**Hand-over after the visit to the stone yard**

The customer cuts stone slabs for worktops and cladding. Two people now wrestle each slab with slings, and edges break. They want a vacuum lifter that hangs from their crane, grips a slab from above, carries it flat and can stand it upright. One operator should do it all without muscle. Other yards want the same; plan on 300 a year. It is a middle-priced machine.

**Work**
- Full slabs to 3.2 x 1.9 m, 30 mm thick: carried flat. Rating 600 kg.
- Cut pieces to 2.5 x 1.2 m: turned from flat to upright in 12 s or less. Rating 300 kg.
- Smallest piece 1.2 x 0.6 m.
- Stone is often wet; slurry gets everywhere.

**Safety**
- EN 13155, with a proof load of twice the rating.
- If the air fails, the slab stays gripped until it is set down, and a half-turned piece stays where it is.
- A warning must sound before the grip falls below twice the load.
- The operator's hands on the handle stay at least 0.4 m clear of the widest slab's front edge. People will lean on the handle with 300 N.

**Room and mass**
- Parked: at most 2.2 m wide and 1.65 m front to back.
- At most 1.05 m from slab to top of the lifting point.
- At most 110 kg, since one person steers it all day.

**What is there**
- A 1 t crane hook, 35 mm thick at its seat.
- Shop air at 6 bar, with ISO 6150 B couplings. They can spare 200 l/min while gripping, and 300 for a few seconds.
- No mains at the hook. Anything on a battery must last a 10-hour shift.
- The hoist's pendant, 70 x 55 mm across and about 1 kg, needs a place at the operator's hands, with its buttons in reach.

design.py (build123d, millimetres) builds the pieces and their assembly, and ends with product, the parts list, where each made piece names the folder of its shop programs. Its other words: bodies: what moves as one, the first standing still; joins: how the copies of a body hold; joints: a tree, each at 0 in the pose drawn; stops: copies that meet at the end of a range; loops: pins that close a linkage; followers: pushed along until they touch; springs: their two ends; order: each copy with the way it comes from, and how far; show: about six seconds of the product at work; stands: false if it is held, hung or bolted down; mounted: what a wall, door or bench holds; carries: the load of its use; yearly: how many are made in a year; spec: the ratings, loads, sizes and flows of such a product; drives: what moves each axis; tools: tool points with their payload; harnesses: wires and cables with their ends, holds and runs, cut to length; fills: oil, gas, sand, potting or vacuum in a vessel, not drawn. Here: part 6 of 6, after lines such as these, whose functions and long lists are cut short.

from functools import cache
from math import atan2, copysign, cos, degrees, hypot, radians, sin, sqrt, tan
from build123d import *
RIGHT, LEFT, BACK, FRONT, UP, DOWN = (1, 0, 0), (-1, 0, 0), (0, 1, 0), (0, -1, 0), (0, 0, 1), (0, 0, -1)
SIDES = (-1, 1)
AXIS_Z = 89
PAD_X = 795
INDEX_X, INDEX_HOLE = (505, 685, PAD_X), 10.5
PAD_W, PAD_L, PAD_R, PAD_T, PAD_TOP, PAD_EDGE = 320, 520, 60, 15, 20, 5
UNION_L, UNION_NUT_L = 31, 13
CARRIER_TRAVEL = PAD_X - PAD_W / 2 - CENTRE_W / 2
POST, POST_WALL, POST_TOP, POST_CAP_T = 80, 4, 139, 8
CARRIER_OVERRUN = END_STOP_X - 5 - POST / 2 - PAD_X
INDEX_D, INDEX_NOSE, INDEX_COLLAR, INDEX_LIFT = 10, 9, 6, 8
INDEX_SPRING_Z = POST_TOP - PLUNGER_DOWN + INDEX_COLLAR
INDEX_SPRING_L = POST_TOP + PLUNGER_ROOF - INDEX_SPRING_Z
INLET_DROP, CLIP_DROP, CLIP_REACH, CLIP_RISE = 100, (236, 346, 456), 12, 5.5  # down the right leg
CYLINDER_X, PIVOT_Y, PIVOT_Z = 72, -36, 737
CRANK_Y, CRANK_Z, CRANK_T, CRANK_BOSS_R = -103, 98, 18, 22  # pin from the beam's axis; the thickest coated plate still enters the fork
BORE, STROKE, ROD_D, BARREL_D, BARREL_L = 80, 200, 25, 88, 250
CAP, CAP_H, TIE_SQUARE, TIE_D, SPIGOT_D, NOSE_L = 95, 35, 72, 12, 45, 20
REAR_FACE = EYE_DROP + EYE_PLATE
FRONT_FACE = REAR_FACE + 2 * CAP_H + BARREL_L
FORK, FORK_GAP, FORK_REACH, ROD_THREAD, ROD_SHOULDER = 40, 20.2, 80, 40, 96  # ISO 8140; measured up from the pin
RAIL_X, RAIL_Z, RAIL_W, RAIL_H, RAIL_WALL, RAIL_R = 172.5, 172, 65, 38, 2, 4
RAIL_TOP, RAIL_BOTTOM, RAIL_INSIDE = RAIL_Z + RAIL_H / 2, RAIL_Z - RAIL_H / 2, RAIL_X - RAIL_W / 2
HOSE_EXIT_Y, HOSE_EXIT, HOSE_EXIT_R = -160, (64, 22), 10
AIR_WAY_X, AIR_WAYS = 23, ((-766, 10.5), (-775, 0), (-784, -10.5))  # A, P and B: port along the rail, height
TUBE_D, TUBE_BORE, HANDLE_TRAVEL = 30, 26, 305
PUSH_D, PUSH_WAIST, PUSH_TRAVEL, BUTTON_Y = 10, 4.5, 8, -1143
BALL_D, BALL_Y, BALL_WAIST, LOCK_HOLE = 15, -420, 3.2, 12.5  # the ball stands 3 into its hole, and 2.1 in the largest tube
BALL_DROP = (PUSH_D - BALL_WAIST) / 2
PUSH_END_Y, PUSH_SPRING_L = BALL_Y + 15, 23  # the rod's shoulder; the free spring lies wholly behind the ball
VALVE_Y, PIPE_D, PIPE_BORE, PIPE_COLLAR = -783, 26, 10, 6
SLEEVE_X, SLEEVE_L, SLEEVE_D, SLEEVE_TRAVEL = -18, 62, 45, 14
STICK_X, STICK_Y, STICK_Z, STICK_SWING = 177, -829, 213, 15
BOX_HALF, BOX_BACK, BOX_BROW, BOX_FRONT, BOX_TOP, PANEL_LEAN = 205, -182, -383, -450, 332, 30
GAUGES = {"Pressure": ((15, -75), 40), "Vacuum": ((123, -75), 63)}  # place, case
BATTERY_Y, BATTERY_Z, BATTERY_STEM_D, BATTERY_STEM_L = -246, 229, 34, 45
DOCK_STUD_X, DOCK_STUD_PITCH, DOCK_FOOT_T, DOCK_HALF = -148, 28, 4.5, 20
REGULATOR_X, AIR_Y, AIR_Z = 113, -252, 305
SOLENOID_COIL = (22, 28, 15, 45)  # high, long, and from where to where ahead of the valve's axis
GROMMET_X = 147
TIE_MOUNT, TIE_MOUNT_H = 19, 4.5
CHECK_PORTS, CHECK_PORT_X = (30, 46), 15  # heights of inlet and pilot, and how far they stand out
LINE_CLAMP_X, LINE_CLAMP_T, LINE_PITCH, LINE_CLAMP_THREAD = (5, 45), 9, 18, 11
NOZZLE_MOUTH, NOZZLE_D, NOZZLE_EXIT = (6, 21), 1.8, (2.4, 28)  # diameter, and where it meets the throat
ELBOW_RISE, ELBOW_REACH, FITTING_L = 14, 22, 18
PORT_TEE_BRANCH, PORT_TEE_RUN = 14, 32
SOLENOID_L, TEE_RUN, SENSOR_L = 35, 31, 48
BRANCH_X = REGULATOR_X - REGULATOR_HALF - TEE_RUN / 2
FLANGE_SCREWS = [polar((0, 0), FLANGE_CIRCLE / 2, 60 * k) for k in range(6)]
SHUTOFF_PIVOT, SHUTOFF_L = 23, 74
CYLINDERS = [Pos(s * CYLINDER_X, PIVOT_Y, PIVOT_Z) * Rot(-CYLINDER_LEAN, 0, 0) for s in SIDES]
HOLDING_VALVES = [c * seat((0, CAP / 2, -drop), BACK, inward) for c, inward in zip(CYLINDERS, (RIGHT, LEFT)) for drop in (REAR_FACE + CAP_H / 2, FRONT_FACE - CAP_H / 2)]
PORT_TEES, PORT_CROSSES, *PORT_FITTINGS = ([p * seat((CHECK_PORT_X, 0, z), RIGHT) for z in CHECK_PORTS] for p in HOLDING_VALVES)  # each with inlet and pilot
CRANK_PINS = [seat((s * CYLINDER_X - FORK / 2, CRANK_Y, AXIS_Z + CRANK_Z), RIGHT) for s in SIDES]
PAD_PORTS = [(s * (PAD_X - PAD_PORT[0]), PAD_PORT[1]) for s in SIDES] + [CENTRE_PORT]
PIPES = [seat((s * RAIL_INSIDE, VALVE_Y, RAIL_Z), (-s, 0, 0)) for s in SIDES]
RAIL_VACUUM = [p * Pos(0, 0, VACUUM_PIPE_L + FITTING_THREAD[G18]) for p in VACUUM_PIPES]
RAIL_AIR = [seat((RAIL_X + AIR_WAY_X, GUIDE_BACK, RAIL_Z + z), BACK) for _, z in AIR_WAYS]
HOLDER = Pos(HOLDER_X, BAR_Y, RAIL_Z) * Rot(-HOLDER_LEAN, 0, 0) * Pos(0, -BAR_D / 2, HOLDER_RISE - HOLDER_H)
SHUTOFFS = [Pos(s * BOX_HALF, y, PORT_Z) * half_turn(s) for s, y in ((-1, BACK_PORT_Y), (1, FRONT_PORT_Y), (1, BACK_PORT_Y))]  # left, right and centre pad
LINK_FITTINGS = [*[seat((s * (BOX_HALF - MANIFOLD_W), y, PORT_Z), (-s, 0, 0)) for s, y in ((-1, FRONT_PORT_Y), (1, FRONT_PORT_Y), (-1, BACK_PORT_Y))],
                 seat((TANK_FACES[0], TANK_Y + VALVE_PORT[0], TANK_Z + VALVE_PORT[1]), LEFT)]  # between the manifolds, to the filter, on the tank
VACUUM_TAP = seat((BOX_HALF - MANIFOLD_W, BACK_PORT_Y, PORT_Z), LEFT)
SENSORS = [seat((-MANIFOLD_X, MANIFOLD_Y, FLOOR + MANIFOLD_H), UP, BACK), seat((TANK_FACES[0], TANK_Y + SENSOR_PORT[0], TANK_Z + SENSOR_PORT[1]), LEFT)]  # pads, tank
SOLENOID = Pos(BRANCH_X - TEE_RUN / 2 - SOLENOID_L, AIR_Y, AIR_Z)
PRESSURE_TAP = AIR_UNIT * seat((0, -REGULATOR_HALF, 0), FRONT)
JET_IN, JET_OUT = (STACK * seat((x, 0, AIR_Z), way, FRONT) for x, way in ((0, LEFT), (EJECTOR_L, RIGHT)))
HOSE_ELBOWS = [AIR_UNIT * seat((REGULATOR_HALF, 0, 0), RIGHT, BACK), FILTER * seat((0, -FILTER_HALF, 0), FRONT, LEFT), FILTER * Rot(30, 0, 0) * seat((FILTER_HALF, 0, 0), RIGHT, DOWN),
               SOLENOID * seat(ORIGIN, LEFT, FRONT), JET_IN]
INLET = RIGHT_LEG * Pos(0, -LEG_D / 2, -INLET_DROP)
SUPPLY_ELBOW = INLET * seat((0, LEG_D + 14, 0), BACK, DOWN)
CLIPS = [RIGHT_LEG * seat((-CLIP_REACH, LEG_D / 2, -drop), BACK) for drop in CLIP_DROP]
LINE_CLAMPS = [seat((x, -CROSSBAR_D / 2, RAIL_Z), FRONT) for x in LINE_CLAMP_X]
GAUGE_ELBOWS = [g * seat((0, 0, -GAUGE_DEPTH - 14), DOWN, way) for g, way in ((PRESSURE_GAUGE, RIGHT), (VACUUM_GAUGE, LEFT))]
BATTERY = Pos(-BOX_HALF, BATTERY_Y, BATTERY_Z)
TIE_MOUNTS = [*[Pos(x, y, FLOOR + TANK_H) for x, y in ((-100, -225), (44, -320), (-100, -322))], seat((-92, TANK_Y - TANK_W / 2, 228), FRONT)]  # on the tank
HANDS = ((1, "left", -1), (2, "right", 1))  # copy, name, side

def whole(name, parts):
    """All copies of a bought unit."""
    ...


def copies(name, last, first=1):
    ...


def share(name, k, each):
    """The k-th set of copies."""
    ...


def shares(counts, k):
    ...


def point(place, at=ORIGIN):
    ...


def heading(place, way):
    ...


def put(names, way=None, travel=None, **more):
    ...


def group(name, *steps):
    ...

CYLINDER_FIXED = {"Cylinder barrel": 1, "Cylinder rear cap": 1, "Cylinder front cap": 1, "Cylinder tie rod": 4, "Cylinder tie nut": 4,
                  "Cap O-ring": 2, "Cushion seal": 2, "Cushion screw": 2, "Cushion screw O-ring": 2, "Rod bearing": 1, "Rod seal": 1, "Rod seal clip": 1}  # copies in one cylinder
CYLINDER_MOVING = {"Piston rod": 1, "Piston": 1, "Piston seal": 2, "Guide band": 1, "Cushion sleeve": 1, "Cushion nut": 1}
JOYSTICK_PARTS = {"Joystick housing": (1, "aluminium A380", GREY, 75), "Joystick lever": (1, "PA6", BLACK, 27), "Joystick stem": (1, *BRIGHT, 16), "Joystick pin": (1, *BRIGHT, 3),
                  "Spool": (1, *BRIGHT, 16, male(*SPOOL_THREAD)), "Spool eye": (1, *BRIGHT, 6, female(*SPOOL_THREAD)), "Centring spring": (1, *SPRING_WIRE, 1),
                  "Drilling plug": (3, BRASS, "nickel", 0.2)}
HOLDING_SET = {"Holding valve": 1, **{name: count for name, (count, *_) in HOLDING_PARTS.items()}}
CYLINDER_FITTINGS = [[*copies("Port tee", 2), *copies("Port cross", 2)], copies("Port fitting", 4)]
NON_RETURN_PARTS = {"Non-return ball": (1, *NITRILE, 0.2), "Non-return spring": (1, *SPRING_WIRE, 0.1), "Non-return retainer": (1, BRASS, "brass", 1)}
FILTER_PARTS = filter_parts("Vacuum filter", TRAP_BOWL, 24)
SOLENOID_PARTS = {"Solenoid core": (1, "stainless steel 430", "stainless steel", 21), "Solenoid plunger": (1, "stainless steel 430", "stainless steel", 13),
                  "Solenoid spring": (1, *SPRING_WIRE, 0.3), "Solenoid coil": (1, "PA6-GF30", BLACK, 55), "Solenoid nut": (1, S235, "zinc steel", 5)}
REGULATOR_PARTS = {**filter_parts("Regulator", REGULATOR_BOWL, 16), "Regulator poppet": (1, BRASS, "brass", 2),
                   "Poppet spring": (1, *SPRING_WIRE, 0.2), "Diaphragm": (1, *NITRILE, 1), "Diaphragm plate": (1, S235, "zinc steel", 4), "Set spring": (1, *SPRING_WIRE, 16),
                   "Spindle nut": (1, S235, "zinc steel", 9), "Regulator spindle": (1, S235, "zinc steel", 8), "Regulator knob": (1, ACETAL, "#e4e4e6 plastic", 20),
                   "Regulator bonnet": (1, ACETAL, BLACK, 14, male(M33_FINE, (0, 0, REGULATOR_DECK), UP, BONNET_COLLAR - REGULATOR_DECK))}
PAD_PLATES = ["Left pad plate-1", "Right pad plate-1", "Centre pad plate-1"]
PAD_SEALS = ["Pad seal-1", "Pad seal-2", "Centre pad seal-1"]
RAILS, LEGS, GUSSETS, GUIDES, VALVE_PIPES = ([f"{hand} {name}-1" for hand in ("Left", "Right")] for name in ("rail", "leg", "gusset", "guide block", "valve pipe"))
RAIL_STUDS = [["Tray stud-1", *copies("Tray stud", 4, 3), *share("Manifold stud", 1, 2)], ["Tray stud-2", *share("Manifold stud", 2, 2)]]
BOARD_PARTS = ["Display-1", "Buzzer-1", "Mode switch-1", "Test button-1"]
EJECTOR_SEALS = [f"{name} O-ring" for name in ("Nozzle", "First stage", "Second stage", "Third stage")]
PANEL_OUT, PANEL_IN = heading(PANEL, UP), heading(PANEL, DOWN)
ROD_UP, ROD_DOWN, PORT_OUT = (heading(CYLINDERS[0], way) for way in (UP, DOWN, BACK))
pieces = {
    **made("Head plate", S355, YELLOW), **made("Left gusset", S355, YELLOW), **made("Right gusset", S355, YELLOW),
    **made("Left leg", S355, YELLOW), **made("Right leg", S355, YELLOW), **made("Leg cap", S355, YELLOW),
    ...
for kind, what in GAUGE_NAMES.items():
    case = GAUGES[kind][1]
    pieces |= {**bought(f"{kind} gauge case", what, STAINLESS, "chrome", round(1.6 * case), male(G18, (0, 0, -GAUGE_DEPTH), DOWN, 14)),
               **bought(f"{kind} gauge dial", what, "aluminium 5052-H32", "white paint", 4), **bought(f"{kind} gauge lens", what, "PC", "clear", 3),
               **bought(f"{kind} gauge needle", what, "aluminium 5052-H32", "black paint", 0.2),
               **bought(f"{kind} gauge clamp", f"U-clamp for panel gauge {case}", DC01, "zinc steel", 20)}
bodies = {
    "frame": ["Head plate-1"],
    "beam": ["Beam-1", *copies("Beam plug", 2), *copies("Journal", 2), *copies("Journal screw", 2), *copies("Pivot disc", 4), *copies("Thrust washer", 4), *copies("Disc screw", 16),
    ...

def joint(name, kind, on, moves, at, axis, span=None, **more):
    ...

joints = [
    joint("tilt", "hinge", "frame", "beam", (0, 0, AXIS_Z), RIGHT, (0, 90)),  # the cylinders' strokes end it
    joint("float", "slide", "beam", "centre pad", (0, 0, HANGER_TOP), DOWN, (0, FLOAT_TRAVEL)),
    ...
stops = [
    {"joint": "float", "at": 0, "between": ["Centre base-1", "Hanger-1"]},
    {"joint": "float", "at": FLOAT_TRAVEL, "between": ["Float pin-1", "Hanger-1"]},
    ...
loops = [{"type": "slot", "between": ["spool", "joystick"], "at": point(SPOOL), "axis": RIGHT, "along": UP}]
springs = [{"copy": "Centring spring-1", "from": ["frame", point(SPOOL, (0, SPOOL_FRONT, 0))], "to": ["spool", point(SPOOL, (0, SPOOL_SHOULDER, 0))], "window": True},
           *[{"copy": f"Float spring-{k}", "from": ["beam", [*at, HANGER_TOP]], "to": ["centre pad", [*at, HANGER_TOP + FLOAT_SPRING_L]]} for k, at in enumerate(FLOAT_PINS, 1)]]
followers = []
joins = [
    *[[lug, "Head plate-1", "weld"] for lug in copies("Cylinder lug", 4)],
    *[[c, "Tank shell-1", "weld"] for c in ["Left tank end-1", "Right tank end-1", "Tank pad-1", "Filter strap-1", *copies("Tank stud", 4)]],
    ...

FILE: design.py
for k, hand, s in HANDS:
    bodies |= {
        f"{hand} carrier": [PAD_PLATES[k - 1], *share("Friction strip", k, 2), *share("Pad bolt", k, 4), *share("Pad washer", k, 4),
                            *[f"{name}-{k}" for name in ("Pad seal", "Pad screen", "Pad fitting", "Hose nut", "Carrier base", "Carrier post", "Carrier cap", "Plunger body", "Index spring")]],
        f"{hand} index": [f"Index pin-{k}", f"Index knob-{k}"],
        f"{hand} cylinder": [*shares(CYLINDER_FIXED, k), f"Cylinder eye-{k}", f"Eye bush-{k}", *share("Eye screw", k, 4),
                             *shares(HOLDING_SET, 2 * k - 1), *shares(HOLDING_SET, 2 * k), *CYLINDER_FITTINGS[k - 1]],
        f"{hand} rod": [*shares(CYLINDER_MOVING, k), f"Rod nut-{k}", f"Rod fork-{k}"],
        f"{hand} head pin": [f"Head pin-{k}", f"Circlip-{k}"],
        f"{hand} crank pin": [f"Crank pin-{k}", f"Circlip-{k + 2}"],
        f"{hand} button": [f"Push rod-{k}"],
        f"{hand} ball": [f"Lock ball-{k}"],
    }
    joints += [
        joint(f"{hand} swing", "hinge", "frame", f"{hand} cylinder", point(CYLINDERS[k - 1]), RIGHT),
        joint(f"{hand} stroke", "slide", f"{hand} cylinder", f"{hand} rod", point(CYLINDERS[k - 1], (0, 0, -FRONT_FACE)), ROD_DOWN, (0, STROKE)),
        joint(f"{hand} head pin", "hinge", "frame", f"{hand} head pin", point(CYLINDERS[k - 1]), RIGHT),
        joint(f"{hand} crank pin", "hinge", f"{hand} rod", f"{hand} crank pin", point(CRANK_PINS[k - 1], (0, 0, FORK / 2)), RIGHT),
        joint(f"{hand} pad", "slide", "beam", f"{hand} carrier", (s * PAD_X, 0, AXIS_Z), (-s, 0, 0), (-CARRIER_OVERRUN, CARRIER_TRAVEL),
              after={f"{hand} index": INDEX_LIFT}, holds_by=[f"Index pin-{k}", "Beam-1"]),
        joint(f"{hand} index", "slide", f"{hand} carrier", f"{hand} index", (s * PAD_X, 0, POST_TOP), UP, (0, INDEX_LIFT)),
        joint(f"{hand} button", "slide", "handle", f"{hand} button", (s * RAIL_X, BUTTON_Y, RAIL_Z), BACK, (0, PUSH_TRAVEL)),
        joint(f"{hand} ball", "slide", "handle", f"{hand} ball", (s * RAIL_X, BALL_Y, RAIL_Z), DOWN, (0, BALL_DROP)),  # it also rolls
    ]
    stops += [
        {"joint": f"{hand} pad", "at": -CARRIER_OVERRUN, "between": [f"Carrier post-{k}", f"End stop screw-{k}"]},
        {"joint": f"{hand} pad", "at": CARRIER_TRAVEL, "between": [PAD_PLATES[k - 1], PAD_PLATES[2]]},
        {"joint": f"{hand} index", "at": 0, "between": [f"Index knob-{k}", f"Plunger body-{k}"]},
        {"joint": f"{hand} index", "at": INDEX_LIFT, "between": [f"Index pin-{k}", f"Plunger body-{k}"]},
        *[{"joint": f"{hand} button", "at": at, "between": [f"Push rod-{k}", f"Bush screw-{k}"]} for at in (0, PUSH_TRAVEL)],
    ]
    loops += [{"between": [f"{hand} crank pin", "beam"], "at": [s * CYLINDER_X, CRANK_Y, AXIS_Z + CRANK_Z], "axis": RIGHT}]
    followers += [{"joint": f"{hand} ball", "between": [f"Lock ball-{k}", f"Push rod-{k}"], "toward": 1}]
    springs += [
        {"copy": f"Index spring-{k}", "from": [f"{hand} index", [s * PAD_X, 0, INDEX_SPRING_Z]], "to": [f"{hand} carrier", [s * PAD_X, 0, INDEX_SPRING_Z + INDEX_SPRING_L]]},
        {"copy": f"Button spring-{k}", "from": [f"{hand} button", [s * RAIL_X, PUSH_END_Y, RAIL_Z]], "to": ["handle", [s * RAIL_X, PUSH_END_Y + PUSH_SPRING_L, RAIL_Z]]},
    ]
    joins += [
        *[[LEGS[k - 1], c, "weld"] for c in (f"Collar-{k}", "Crossbar-1", f"Leg cap-{k}")], [f"Leg cap-{k}", "Head plate-1", "weld"], [f"Rail stub-{k}", "Crossbar-1", "weld"],
        *[[GUSSETS[k - 1], c, "weld"] for c in ("Head plate-1", f"Leg cap-{k}")],
        [f"Carrier post-{k}", f"Carrier base-{k}", "weld"], [f"Carrier cap-{k}", f"Carrier post-{k}", "weld"], [f"Saddle-{k}", "Hanger-1", "weld"], ["Saddle floor-1", f"Saddle-{k}", "weld"],
        [f"Slide tube-{k}", f"Tee sleeve-{k}", "weld"], [f"Button collar-{k}", f"Tee sleeve-{k}", "press"],
        [f"Pivot bush-{k}", f"Collar-{k}", "press"], [f"Eye bush-{k}", f"Cylinder eye-{k}", "press"], [f"Beam plug-{k}", "Beam-1", "press"], [f"Grip-{k}", "Handlebar-1", "press"],
        [f"Rail pin-{k}", f"Rail stub-{k}", "press"], [f"Stop pin-{k}", RAILS[k - 1], "press"], *[[pin, f"Lock plug-{k}", "press"] for pin in share("Plug pin", k, 2)],
        [f"Circlip-{k}", f"Head pin-{k}", "snap"], [f"Circlip-{k + 2}", f"Crank pin-{k}", "snap"],
    ]


def pad_steps(k):
    """Dresses a pad plate and bolts it under its base."""
    return [put(PAD_PLATES[k - 1], DOWN, 30), put(share("Pad washer", k, 4), UP, 10), put(share("Pad bolt", k, 4), UP, 30),
            put([PAD_SEALS[k - 1], *share("Friction strip", k, 2), f"Pad screen-{k}"], DOWN, 20), put(f"Pad fitting-{k}", UP, 20), put(f"Hose nut-{k}", UP, 20)]


def rail_steps(k, hand, out):
    """Builds one side of the handle, slides its rail over it while the ball lies sunk in its cage, and slips that onto the bar."""
    return [group(f"{hand} rail",
                  group(f"{hand} tube",
                        put(f"Tee sleeve-{k}"), put(f"Slide tube-{k}", BACK, 20), put(f"Button collar-{k}", FRONT, 10), put(f"Rod bush-{k}", BACK, 660),
                        group(f"{hand} guide", put(GUIDES[k - 1]), put(f"Tube bearing-{k}", FRONT, 10), put(f"End plate-{k}", FRONT, 10), put(share("End plate screw", k, 4), FRONT, 45),
                              *[put(c, BACK, 25) for c in copies("Rail air fitting", 3) if hand == "right"]),
                        put(f"@{hand} guide", BACK, 440),
                        group(f"{hand} lock", put(f"Lock plug-{k}"), put(f"Button spring-{k}", FRONT, 90)),
                        put(f"@{hand} lock", BACK, 40), put(f"Plug pin-{2 * k - 1}", LEFT, 15), put(f"Plug pin-{2 * k}", RIGHT, 15),
                        put(f"Vacuum pipe-{k}", BACK, 380), put(f"Rail vacuum fitting-{k}", BACK, 15)),
                  put(f"@{hand} tube"), put(f"Lock ball-{k}", UP, 30),
                  group(f"{hand} bare rail", put(RAILS[k - 1]), put(RAIL_STUDS[k - 1], UP, 10), put(f"Stop pin-{k}", UP, 45)),
                  put(f"@{hand} bare rail", BACK, 530, aside={f"Lock ball-{k}": [0, 0, -BALL_DROP]})),
            put(f"@{hand} rail", out, 200), put(f"Tee screw-{k}", DOWN, 15)]


def both_sides(steps):
    return [step for k, hand, s in HANDS for step in steps(k, hand, (s, 0, 0))]


# Screws and nuts go in with thread locker, and pipe threads with sealant.
# Each weldment is finished and painted before anything is fitted to it; here its pieces come where they are first needed
order = [
    # Yoke, welded in a jig
    put("Crossbar-1"), put(copies("Rail stub", 2), FRONT, 20),
    *both_sides(lambda k, hand, out: [put(LEGS[k - 1], out, 30), put(f"Collar-{k}", DOWN, 30), put(f"Leg cap-{k}", UP, 20)]),
    group("head", put("Head plate-1"), put(copies("Cylinder lug", 4), FRONT, 40)), put("@head", UP, 60), put(GUSSETS, BACK, 70),
    put(copies("Line clamp", 2), FRONT, 120), put(copies("Line clamp screw", 2), FRONT, 120),
    # Pivots and beam
    *both_sides(lambda k, hand, out: [put(f"Pivot bush-{k}", out, 80), put(f"Journal-{k}", out, 80)]),
    *[step for k, way in enumerate((LEFT, RIGHT, LEFT, RIGHT), 1)
      for step in (put(f"Thrust washer-{k}", way, 20), put(f"Pivot disc-{k}", way, 20), put(share("Disc screw", k, 4), way, 25))],
    put("Beam-1", RIGHT, 1200), put(copies("Journal screw", 2), BACK, 30), put(copies("Grease nipple", 2), BACK, 15),
    group("centre pad",
          put("Centre base-1"), group("hanger", put("Hanger-1"), put(copies("Saddle", 2), UP, 20), put("Saddle floor-1", UP, 90), put("Shear pad-1", UP, 90)), put("@hanger", UP, 20),
          put(copies("Float spring", 2), UP, 90), put(copies("Float pin", 2), UP, 100), *pad_steps(3)),
    put("@centre pad", DOWN, 90),
    group("saddle cap", put("Saddle cap-1"), put("Shear pad-2", DOWN, 15)), put("@saddle cap", path=[[0, 0, 12], [0, 100, 0]]), put(copies("Saddle screw", 4), UP, 25),
    # Cranks and cylinders
    put(copies("Crank", 2), FRONT, 40), put(copies("Crank cap", 2), BACK, 40), put(copies("Crank screw", 4), BACK, 60),
    *[step for k, hand, s in HANDS[::-1] for step in (
        group(f"{hand} cylinder",
              put(shares(CYLINDER_FIXED | CYLINDER_MOVING, k)),
              put(f"Cylinder eye-{k}", ROD_UP, 20), put(f"Eye bush-{k}", RIGHT, 40), put(share("Eye screw", k, 4), ROD_UP, 40), put(f"Rod nut-{k}", ROD_DOWN, 50), put(f"Rod fork-{k}", ROD_DOWN, 40),
              *[put(shares(HOLDING_SET, n), PORT_OUT, 20) for n in (2 * k - 1, 2 * k)], put(CYLINDER_FITTINGS[k - 1], (-s, 0, 0), 15)),
        put(f"@{hand} cylinder", FRONT, 200), put(f"Head pin-{k}", LEFT, 60), put(f"Crank pin-{k}", LEFT, 47), put([f"Circlip-{k}", f"Circlip-{k + 2}"], RIGHT, 10))],
    # Air inlet
    put("Inlet elbow-1", FRONT, 60), put("Inlet nut-1", BACK, 20), put("Supply elbow-1", BACK, 20), put("Air plug-1", heading(INLET, UP), 12),
    put(copies("Hose clip", 3), BACK, 15), put(copies("Clip screw", 3), BACK, 15),
    # Handle, rails and slide valve. The rails close sideways on the valve's spigots, so that nothing wipes over its O-rings
    group("handle",
          put("Handlebar-1"), put("Holder back-1", FRONT, 20), put("Holder front-1", heading(HOLDER, FRONT), 80),
          *rail_steps(2, "right", RIGHT),
          group("slide valve",
                put("Valve stem-1"), group("sleeve", put("Valve sleeve-1"), put("Sleeve O-ring-2", LEFT, 40), put("Sleeve O-ring-1", LEFT, 20),
                                           put("Sleeve O-ring-3", RIGHT, 40), put("Detent ring-1", RIGHT, 10)),
                put("@sleeve", RIGHT, 125), put("Stop ring-1", LEFT, 50), put("Stop nut-1", LEFT, 45), put("Slip O-ring-1", LEFT, 15),
                put(VALVE_PIPES[0], LEFT, 30), put(VALVE_PIPES[1], RIGHT, 45), put("Pipe O-ring-1", LEFT, 10), put("Pipe O-ring-2", RIGHT, 10)),
          put("@slide valve", LEFT, 20),
          *rail_steps(1, "left", LEFT),
          *[put(c, path=[heading(pipe, (0, 0, 14)), heading(pipe, (3 * x, 3 * y, 0))]) for k, pipe in enumerate(PIPES, 1) for c, (x, y) in zip(share("Flange screw", k, 6), FLANGE_SCREWS)],
          put(copies("Guide screw", 4), DOWN, 20), put("Grip-1", LEFT, 130), put("Grip-2", RIGHT, 130)),
    put("@handle", FRONT, 120), put(copies("Rail pin", 2), UP, 25), put(copies("Rail clamp", 2), DOWN, 10), put(copies("Rail screw", 8), DOWN, 22),
    put(copies("Push rod", 2), FRONT, 760), put(copies("Bush screw", 2), UP, 20),
    # Joystick
    group("joystick", put(whole("Joystick valve", JOYSTICK_PARTS)), put(copies("Side port plug", 2), LEFT, 15), put(copies("Exhaust throttle", 2), RIGHT, 15),
          put(copies("Port tube", 3), DOWN, 10), put(copies("Port O-ring", 3), DOWN, 10)),
    put("@joystick", UP, 20), put(copies("Joystick screw", 3), UP, 30),
    # Tray, tank and air train
    group("tray",
          put("Box tray-1"), put("Clinch nut-1", RIGHT, 10), put("Clinch nut-2", LEFT, 10), put([*copies("Clinch nut", 5, 3), "Grommet-1"], FRONT, 10),
          group("tank",
                put("Tank shell-1"), put("Left tank end-1", LEFT, 20), put("Right tank end-1", RIGHT, 20), put(["Tank pad-1", "Filter strap-1"], UP, 20), put(copies("Tank stud", 4), DOWN, 10),
                put(whole("Non-return valve", NON_RETURN_PARTS), UP, 30), put("Vacuum sensor-2", LEFT, 15), put("Link fitting-4", LEFT, 15), put("Drain cock-1", RIGHT, 15),
                put(whole("Vacuum filter", FILTER_PARTS), DOWN, 15), put(copies("Filter screw", 2), UP, 15), put("Hose elbow-2", FRONT, 15), put("Hose elbow-3", RIGHT, 15),
                put("Tank gasket-1", UP, 10), put("Flap plate-1", UP, 10), put("Flap gasket-1", UP, 10), put(copies("Tie mount", 3), UP, 10), put("Tie mount-4", FRONT, 10),
                group("ejector",
                      put("Ejector body-1"),
                      group("nozzle", put("Ejector nozzle-1"), put(f"{EJECTOR_SEALS[0]}-1", FRONT, 15)), put("@nozzle", FRONT, 40),
                      group("diffuser", put("Ejector diffuser-1"), put(f"{EJECTOR_SEALS[3]}-1", BACK, 15), *[put(f"{name}-1", FRONT, 45) for name in EJECTOR_SEALS[2:0:-1]]),
                      put("@diffuser", BACK, 100), put("Hose elbow-5", FRONT, 15)),
                put("@ejector", UP, 30), put(copies("Ejector screw", 6), UP, 50)),
          put("@tank", UP, 190), put(copies("Tank washer", 4), DOWN, 15), put(copies("Tank nut", 4), DOWN, 15), put("Silencer-1", BACK, 30),
          group("air train",
                put(whole("Regulator", REGULATOR_PARTS)), put("Branch tee-1", LEFT, 15), put(whole("Solenoid valve", SOLENOID_PARTS), LEFT, 15), put("Hose elbow-4", LEFT, 15),
                put("Hose elbow-1", RIGHT, 15), put("Pressure gauge fitting-1", FRONT, 15), put("Regulator bracket-1", UP, 90), put("Regulator nut-1", UP, 60)),
          put("@air train", path=[[0, -6, 6], [0, 0, 150]]), put(copies("Bracket screw", 2), BACK, 15), put(copies("Bracket nut", 2), FRONT, 12)),
    put("@tray", path=[[0, 0, 60], [0, -300, 0]]), put(copies("Tray washer", 2), UP, 15), put("Battery dock-1", UP, 50), put(copies("Stud nut", 4), UP, 15),
    group("left manifold", put("Pad manifold-1"), put("Gallery plug-1", BACK, 15), put("Blanking plug-1", LEFT, 15), put("Vacuum sensor-1", UP, 15),
          put(["Link fitting-1", "Link fitting-3"], RIGHT, 15), put(["Shutoff valve-1", "Shutoff handle-1"], LEFT, 15)),
    group("right manifold", put("Pad manifold-2"), put("Gallery plug-2", FRONT, 15), put("Blanking plug-2", UP, 15), put(["Link fitting-2", "Vacuum gauge fitting-1"], LEFT, 15),
          *[put([f"Shutoff valve-{k}", f"Shutoff handle-{k}"], RIGHT, 15) for k in (2, 3)]),
    put("@left manifold", UP, 60), put("@right manifold", UP, 60), put(copies("Stud nut", 8, 5), UP, 15),
    # Cover
    group("cover",
          put("Box cover-1"), put(copies("Standoff", 4), PANEL_OUT, 20), put("Panel overlay-1", PANEL_OUT, 10),
          put("Rating plate-1", LEFT, 10), put("Rating plate-2", RIGHT, 10),
          *[step for k, kind in enumerate(GAUGES, 1) for step in (
              put([f"{kind} gauge {name}-1" for name in ("case", "dial", "lens", "needle")], PANEL_OUT, 50), put(f"{kind} gauge clamp-1", PANEL_IN, 45),
              put(f"Gauge nut-{k}", PANEL_IN, 20), put(f"Gauge elbow-{k}", PANEL_IN, 15))],
          group("board", put("Alarm board-1"), put(BOARD_PARTS, PANEL_OUT, 10)), put("@board", PANEL_IN, 30), put(copies("Board screw", 4), PANEL_IN, 15)),
    put("@cover", UP, 180), put("Cover screw-1", LEFT, 15), put("Cover screw-2", RIGHT, 15), put(copies("Cover screw", 5, 3), BACK, 15), put(["Battery-1", *copies("Battery catch", 2)], LEFT, 60),
    # Outer pads
    *both_sides(lambda k, hand, out: [
        put(f"Beam plug-{k}", out, 30),
        group(f"{hand} pad", put(f"Carrier base-{k}"), put(f"Carrier post-{k}", UP, 20), put(f"Carrier cap-{k}", UP, 20), *pad_steps(k)), put(f"@{hand} pad", out, 240),
        group(f"{hand} plunger", put(f"Plunger body-{k}"), put(f"Index spring-{k}", DOWN, 40), put(f"Index pin-{k}", DOWN, 60), put(f"Index knob-{k}", UP, 20)),
        put(f"@{hand} plunger", UP, 40), put(f"End stop screw-{k}", BACK, 15)]),
]


def mouth(copy, place, at, way):
    return {"on": copy, "by": "fitting", "at": point(place, at), "out": heading(place, way)}


def straight(copy, place):
    return mouth(copy, place, (0, 0, FITTING_L), UP)


def elbow(copy, place):
    return mouth(copy, place, (ELBOW_REACH, 0, ELBOW_RISE), RIGHT)


def branch(copy, place, way):
    """Of a port tee or cross: 1 toward the crank, -1 toward the head."""
    return mouth(copy, place, (way * FITTING_L, 0, PORT_TEE_BRANCH), (way, 0, 0))


def hose(name, diameter, start, end, *way, duct=None, **more):
    """way: the free length, then the points along which the fitter leads it, and so on from each hold. It lies in its duct up to the first hold."""
    via = ["a", *[list(w) if isinstance(w, tuple) else w for w in way], "b"]
    stops = [k for k, w in enumerate(via) if isinstance(w, str)]
    runs = [{"via": via[a:b + 1], **({"in": duct} if duct and not a else {})} for a, b in zip(stops, stops[1:])]
    return {"name": name, "ends": {"a": start, "b": end}, "runs": runs, "cables": [{"kind": HOSES[diameter], "d": diameter, "from": "a", "to": "b"}], **more}


def pad_hose(name, k, *way):
    return hose(name, 12, mouth(f"Shutoff valve-{k}", SHUTOFFS[k - 1], (SHUTOFF_L, 0, 0), RIGHT),
                mouth(f"Pad fitting-{k}", Pos(*PAD_PORTS[k - 1], PAD_TOP), (0, 0, UNION_L), UP), *way)


def in_rail(place, *ys):
    """Points beside the slide tube, in line with a guide block's fitting."""
    return [(place.position.X, y, place.position.Z) for y in ys]


def leads(name, start, k, along, socket, wires, *way):
    """A unit's own leads: sleeved, tied along mount k, and crimped into the plug for a socket of the alarm board."""
    return {"name": name, "after": BOX_OPEN, "ends": {"unit": {**start, "by": "lead"}, "board": {"board": "Alarm board-1", "ref": socket}},
            "holds": {"tie": {"tie": f"Tie mount-{k}", "at": point(TIE_MOUNTS[k - 1], (0, 0, TIE_MOUNT_H + 2.5)), "along": along}},
            "runs": [{"via": ["unit", *[list(w) if isinstance(w, tuple) else w for w in way], "board"], "cover": "sleeve"}],
            "wires": [[net, f"unit.{pin}", f"board.{pin}", wire, amps] for pin, (net, wire, amps) in enumerate(wires, 1)]}


def sensor_wires(signal):
    return [("+5V", "AWG24 red", 0.01), (signal, "AWG24 yellow", 0.001), ("GND", "AWG24 black", 0.01)]


HOSES = {12: "clear PU hose 12x8", 8: "black PU hose 8x6", 6: "black PU hose 6x4", 4: "black PU hose 4x2.5"}
BOX_OPEN = "Stud nut-8"  # the last step before the cover

# Air, 5 to 8 bar, from the shop's line on the air plug: regulator, then solenoid valve and ejector, 170 l/min at 5 bar,
# and joystick valve, holding valves and cylinders, 90 l/min more for the 8 seconds of a tilt.
# Vacuum, 64 to 80 kPa, from the tank with its sensor: slide valve, filter with water bowl, manifolds with gauge and sensor, shutoffs, pads.
# Current, 12 V, 0.5 A, from the battery's dock to the alarm board: fuse, mode switch, then solenoid valve 0.4 A, buzzer, lamp, and 5 V for controller and sensors.
# With the alarm alone it draws 26 mA, or 75 hours on a charge; with the saver holding its valve shut and the lamp lit, 0.12 A, or 16 hours.
harnesses = [
    # The outer hoses are led forward above the beam's height, and spring up from there; they arch a little higher, with the slack that the whole tilt takes
    pad_hose("Left pad hose", 1, 675, (-350, -385, 190), (-430, -425, 140), (-540, -440, 115), (-650, -385, 115), (-715, -275, 150), (-710, -165, 135)),
    pad_hose("Right pad hose", 2, 697, (350, -425, 190), (440, -455, 140), (560, -455, 115), (670, -390, 115), (720, -280, 140), (705, -165, 120)),
    pad_hose("Centre pad hose", 3, 590, (370, -360, 208), (400, -300, 185), (330, -230, 140), (200, -150, 125), (135, -85, 105)),
    # Behind the yoke, in the rails and in the box
    # The three air hoses in the right rail are plugged into its guide block first and drawn in with it; "after" is when their other ends go on
    hose("Supply hose", 8, elbow("Supply elbow-1", SUPPLY_ELBOW), elbow("Hose elbow-1", HOSE_ELBOWS[0]),
         120, "upper", 110, "middle", 110, "lower", 356, (205, 25, 245), (170, 0, 225), (150, -70, 255), (GROMMET_X, -150, AIR_Z), (GROMMET_X, BOX_BACK, AIR_Z),
         holds={name: {"by": f"Hose clip-{k}", "at": point(clip, (CLIP_REACH, 0, CLIP_RISE)), "along": heading(clip, BACK)} for k, (name, clip) in enumerate(zip(("upper", "middle", "lower"), CLIPS), 1)},
         after=BOX_OPEN),

    hose("Joystick feed", 6, mouth("Branch tee-1", Pos(BRANCH_X, AIR_Y, AIR_Z), (0, -ELBOW_REACH, 0), FRONT), straight("Rail air fitting-2", RAIL_AIR[1]),
         620, (92, -306, 296), (135, -308, 286), (170, -292, 250), (182, -297, 205), (188, -322, 176), *in_rail(RAIL_AIR[1], -380, -550), duct=RAILS[1], after=BOX_OPEN),
    # Each line feeds one end of both cylinders, and the pilots at their other end
    *[hose(name, 6, straight(f"Rail air fitting-{k + 1}", RAIL_AIR[k]), branch(f"Port cross-{port + 1}", PORT_CROSSES[port], 1),
           778, *in_rail(RAIL_AIR[k], -550, -370, -250), (RAIL_INSIDE, HOSE_EXIT_Y, RAIL_Z + 0.4 * AIR_WAYS[k][1]), (122, -70, RAIL_Z + s * LINE_PITCH / 2),
           "outer", LINE_CLAMP_X[1] - LINE_CLAMP_X[0], "inner", 220 - 10 * s, (-42 + 6 * s, -16, 240), duct=RAILS[1], after="Rail screw-1",
           holds={hold: {"by": f"Line clamp-{n}", "at": point(clamp, (0, s * LINE_PITCH / 2, LINE_CLAMP_T / 2)), "along": LEFT}
                  for n, (hold, clamp) in enumerate(zip(("inner", "outer"), LINE_CLAMPS), 1)})
      for k, name, port, s in ((0, "Tilt line", 1, 1), (2, "Return line", 0, -1))],
    *[hose(name, 6, branch(f"Port cross-{2 - k}", PORT_CROSSES[1 - k], -1), branch(f"Port tee-{k + 1}", PORT_TEES[k], 1),
           254, tuple(point(HOLDING_VALVES[0], (CHECK_PORT_X + PORT_TEE_BRANCH + 5 * s, (BARREL_L + CAP_H) / 2, sum(CHECK_PORTS) / 2))), after="Circlip-1")
      for k, (name, s) in enumerate(zip(("Tilt riser", "Return riser"), SIDES))],
    *[hose(f"{end} {use} link", 6, mouth(f"{tee}-{k + 1}", tees[k], (0, 0, PORT_TEE_RUN), UP), straight(f"Port fitting-{2 * n + k + 1}", PORT_FITTINGS[n][k]),
           2 * (CYLINDER_X - CHECK_PORT_X) - PORT_TEE_RUN - FITTING_L + 1, after="Circlip-1")
      for n, (end, tee, tees) in enumerate((("Rear", "Port tee", PORT_TEES), ("Front", "Port cross", PORT_CROSSES))) for k, use in enumerate(("cap", "pilot"))],
    hose("Ejector feed", 8, elbow("Hose elbow-4", HOSE_ELBOWS[3]), elbow("Hose elbow-5", HOSE_ELBOWS[4]), 76, after=BOX_OPEN),
    hose("Tank line", 8, straight("Link fitting-4", LINK_FITTINGS[3]), straight("Rail vacuum fitting-1", RAIL_VACUUM[0]), 150, (-180, -305, 228), (-163, -312, 192), after=BOX_OPEN),
    hose("Pad line", 8, straight("Link fitting-3", LINK_FITTINGS[2]), elbow("Hose elbow-2", HOSE_ELBOWS[1]), 265, (-35, -363, 237), after=BOX_OPEN),
    hose("Filter line", 8, elbow("Hose elbow-3", HOSE_ELBOWS[2]), straight("Rail vacuum fitting-2", RAIL_VACUUM[1]), 99, (151, -312, 191), after=BOX_OPEN),
    hose("Manifold link", 8, straight("Link fitting-1", LINK_FITTINGS[0]), straight("Link fitting-2", LINK_FITTINGS[1]), 317, (0, -402, 205), after=BOX_OPEN),
    # What goes to the cover lies in loops, which let it rise clear of the tray and be unplugged
    hose("Pressure gauge line", 4, straight("Pressure gauge fitting-1", PRESSURE_TAP), elbow("Gauge elbow-1", GAUGE_ELBOWS[0]),
         300, (135, -318, 312), (178, -335, 310), (170, -372, 300), (110, -372, 290), (75, -372, 255), after=BOX_OPEN),
    hose("Vacuum gauge line", 4, straight("Vacuum gauge fitting-1", VACUUM_TAP), elbow("Gauge elbow-2", GAUGE_ELBOWS[1]),
         340, (90, -360, 200), (10, -356, 199), (-15, -378, 212), (15, -395, 222), (65, -385, 228), after=BOX_OPEN),
    leads("Battery leads", mouth("Battery dock-1", BATTERY, (BATTERY_STEM_L, 0, DOCK_HALF), UP), 1, RIGHT, "J1",
          [("BATTERY", "AWG20 red", 0.5), ("GND", "AWG20 black", 0.5)], 90, (-140, -232, 283), "tie", 260, (-84, -235, 305), (-130, -255, 318), (-165, -305, 315), (-135, -345, 290)),
    leads("Valve leads", mouth("Solenoid coil-1", SOLENOID, (SOLENOID_L / 2, -sum(SOLENOID_COIL[2:]) / 2, -SOLENOID_COIL[0] / 2), DOWN), 2, FRONT, "J2",
          [("+12V", "AWG22 red", 0.4), ("VALVE", "AWG22 blue", 0.4)], 50, "tie", 270, (45, -355, 305), (0, -345, 322), (-50, -335, 322), (-25, -350, 290), (-55, -352, 278)),
    leads("Pad sensor leads", mouth("Vacuum sensor-1", SENSORS[0], (0, 0, SENSOR_L), UP), 4, RIGHT, "J3",
          sensor_wires("SENSOR"), 148, (-184, -375, 296), (-165, -356, 262), (-130, -354, 232), "tie", 290, (-40, -365, 215), (-35, -405, 225), (-85, -395, 222), (-135, -368, 236)),
    leads("Tank sensor leads", mouth("Vacuum sensor-2", SENSORS[1], (0, 0, SENSOR_L), UP), 3, RIGHT, "J5",
          sensor_wires("RESERVE"), 150, (-190, -298, 272), (-160, -320, 282), "tie", 250, (-80, -305, 277), (-84, -268, 275), (-112, -262, 275), (-122, -300, 285), (-115, -345, 284)),
]


def adjust(pads, handle):
    """Knobs up and buttons in, pads and handle to their next holes, and let go."""
    def both(name, value):
        return {f"{hand} {name}": value for _, hand, _ in HANDS}

    return [{"move": both("index", INDEX_LIFT) | both("button", PUSH_TRAVEL), "seconds": 0.2},
            {"move": both("pad", pads) | {"handle": handle}, "seconds": 0.6},
            {"move": both("index", 0) | both("button", 0), "seconds": 0.15}]


product = {
    "name": "Air-powered three-pad tilting vacuum lifter",
    "yearly": 300,
    "pieces": pieces, "bodies": bodies, "joins": joins, "joints": joints, "stops": stops, "loops": loops, "followers": followers, "springs": springs,
    # At 5 bar the cylinders push 4530 N, after a tenth for their seals; their arm is least, 89, with the slab upright. The peak is at 6 bar.
    # The two work in parallel, and only the left one is named
    "drives": [{"joint": "tilt", "by": ["Cylinder barrel-1", "Piston rod-1"], "rated": 400, "peak": 480, "speed": 11}],
    "tools": [{"on": PAD_PLATES[2], "at": [0, 0, 0], "payload_kg": 300}],  # the rating through the whole tilt; flat it is 600 kg, under "carries"
    "carries": [{"on": PAD_PLATES, "newtons": 5890}],  # 600 kg
    "fills": [{"in": "Tank shell-1", "of": "vacuum", "litres": 2.2}],
    # It hangs from a crane hook, 55 behind the beam, where an upright slab hangs nearly plumb. Empty it leans 15 degrees handle down, and 4.7 under a centred, flat 600 kg.
    # A slab that is to be tilted is gripped within 700 of the edge that will be on top, so that this stays under the hook.
    "stands": False, "mounted": ["Head plate-1"],
    "order": order, "harnesses": harnesses,
    "show": [
        *adjust(PAD_X - INDEX_X[-2], HANDLE_TRAVEL),
        {"move": {"slide valve": SLEEVE_TRAVEL, "pressure": 135, "vacuum": 215}, "seconds": 0.4},
        {"move": {"joystick": -STICK_SWING}, "seconds": 0.2},
        {"move": {"tilt": 90}, "seconds": 1.7},
        {"move": {"joystick": STICK_SWING}, "seconds": 0.3},
        {"move": {"tilt": 0}, "seconds": 1.5},
        {"move": {"joystick": 0, "slide valve": 0, "vacuum": 0}, "seconds": 0.3},
        *adjust(0, 0),
    ],
    "spec": {
        "size": [1910, 1466, 913], "grams": 87000, "volts": 12, "watts": 6,
        "mates": [
            *[[plate, "G1/4 port", [*port, PAD_TOP], UP] for plate, port in zip(PAD_PLATES, PAD_PORTS)],
            *[[f"Pad manifold-{k}", "G1/4 port", point(SHUTOFFS[k - 1]), (s, 0, 0)] for k, _, s in HANDS],
            ["Ejector body-1", "G3/8 port", point(JET_OUT), BACK],
            ["Cylinder rear cap-1", "ISO cylinder 80", point(CYLINDERS[0], (0, 0, -REAR_FACE)), ROD_UP],
            ["Cylinder eye-1", "ISO mounting 80", point(CYLINDERS[0], (0, 0, -REAR_FACE)), ROD_DOWN],
            ["Piston rod-1", "rod thread M20x1.5"], ["Rod fork-1", "rod end M20x1.5"],
        ],
        "work": [{"drive": "left stroke", "by": "fluid", "out": "tilt", "travel": 90, "newtons": 340000, "rated": 4530}],  # both cylinders at 5 bar
        "loads": [{"joint": "tilt", "newton_metres": 340}, {"on": "Handlebar-1", "newtons": 300, "way": DOWN}, {"in": "Ejector body-1", "bar": 8}, {"in": "Tank shell-1", "bar": -0.9}],
        "flows": [
            {"of": "air", "bar": -0.8, "in": [-RAIL_INSIDE, VALVE_Y, RAIL_Z], "out": [RAIL_INSIDE, VALVE_Y, RAIL_Z],
             "open": {"slide valve": SLEEVE_TRAVEL}, "shut": {"slide valve": 0}, "bore": 6},
            {"of": "air", "bar": 5, "in": point(JET_IN), "out": point(JET_OUT), "bore": NOZZLE_D},
            *[{"of": "air", "bar": 5, "in": point(RAIL_AIR[1], (0, 0, FITTING_L - 2)), "out": point(port, (0, 0, FITTING_L - 2)),
               "open": {"joystick": s * STICK_SWING}, "shut": {"joystick": 0}, "bore": 2.5} for port, s in zip(RAIL_AIR[::2], SIDES)],
        ],
    },
}
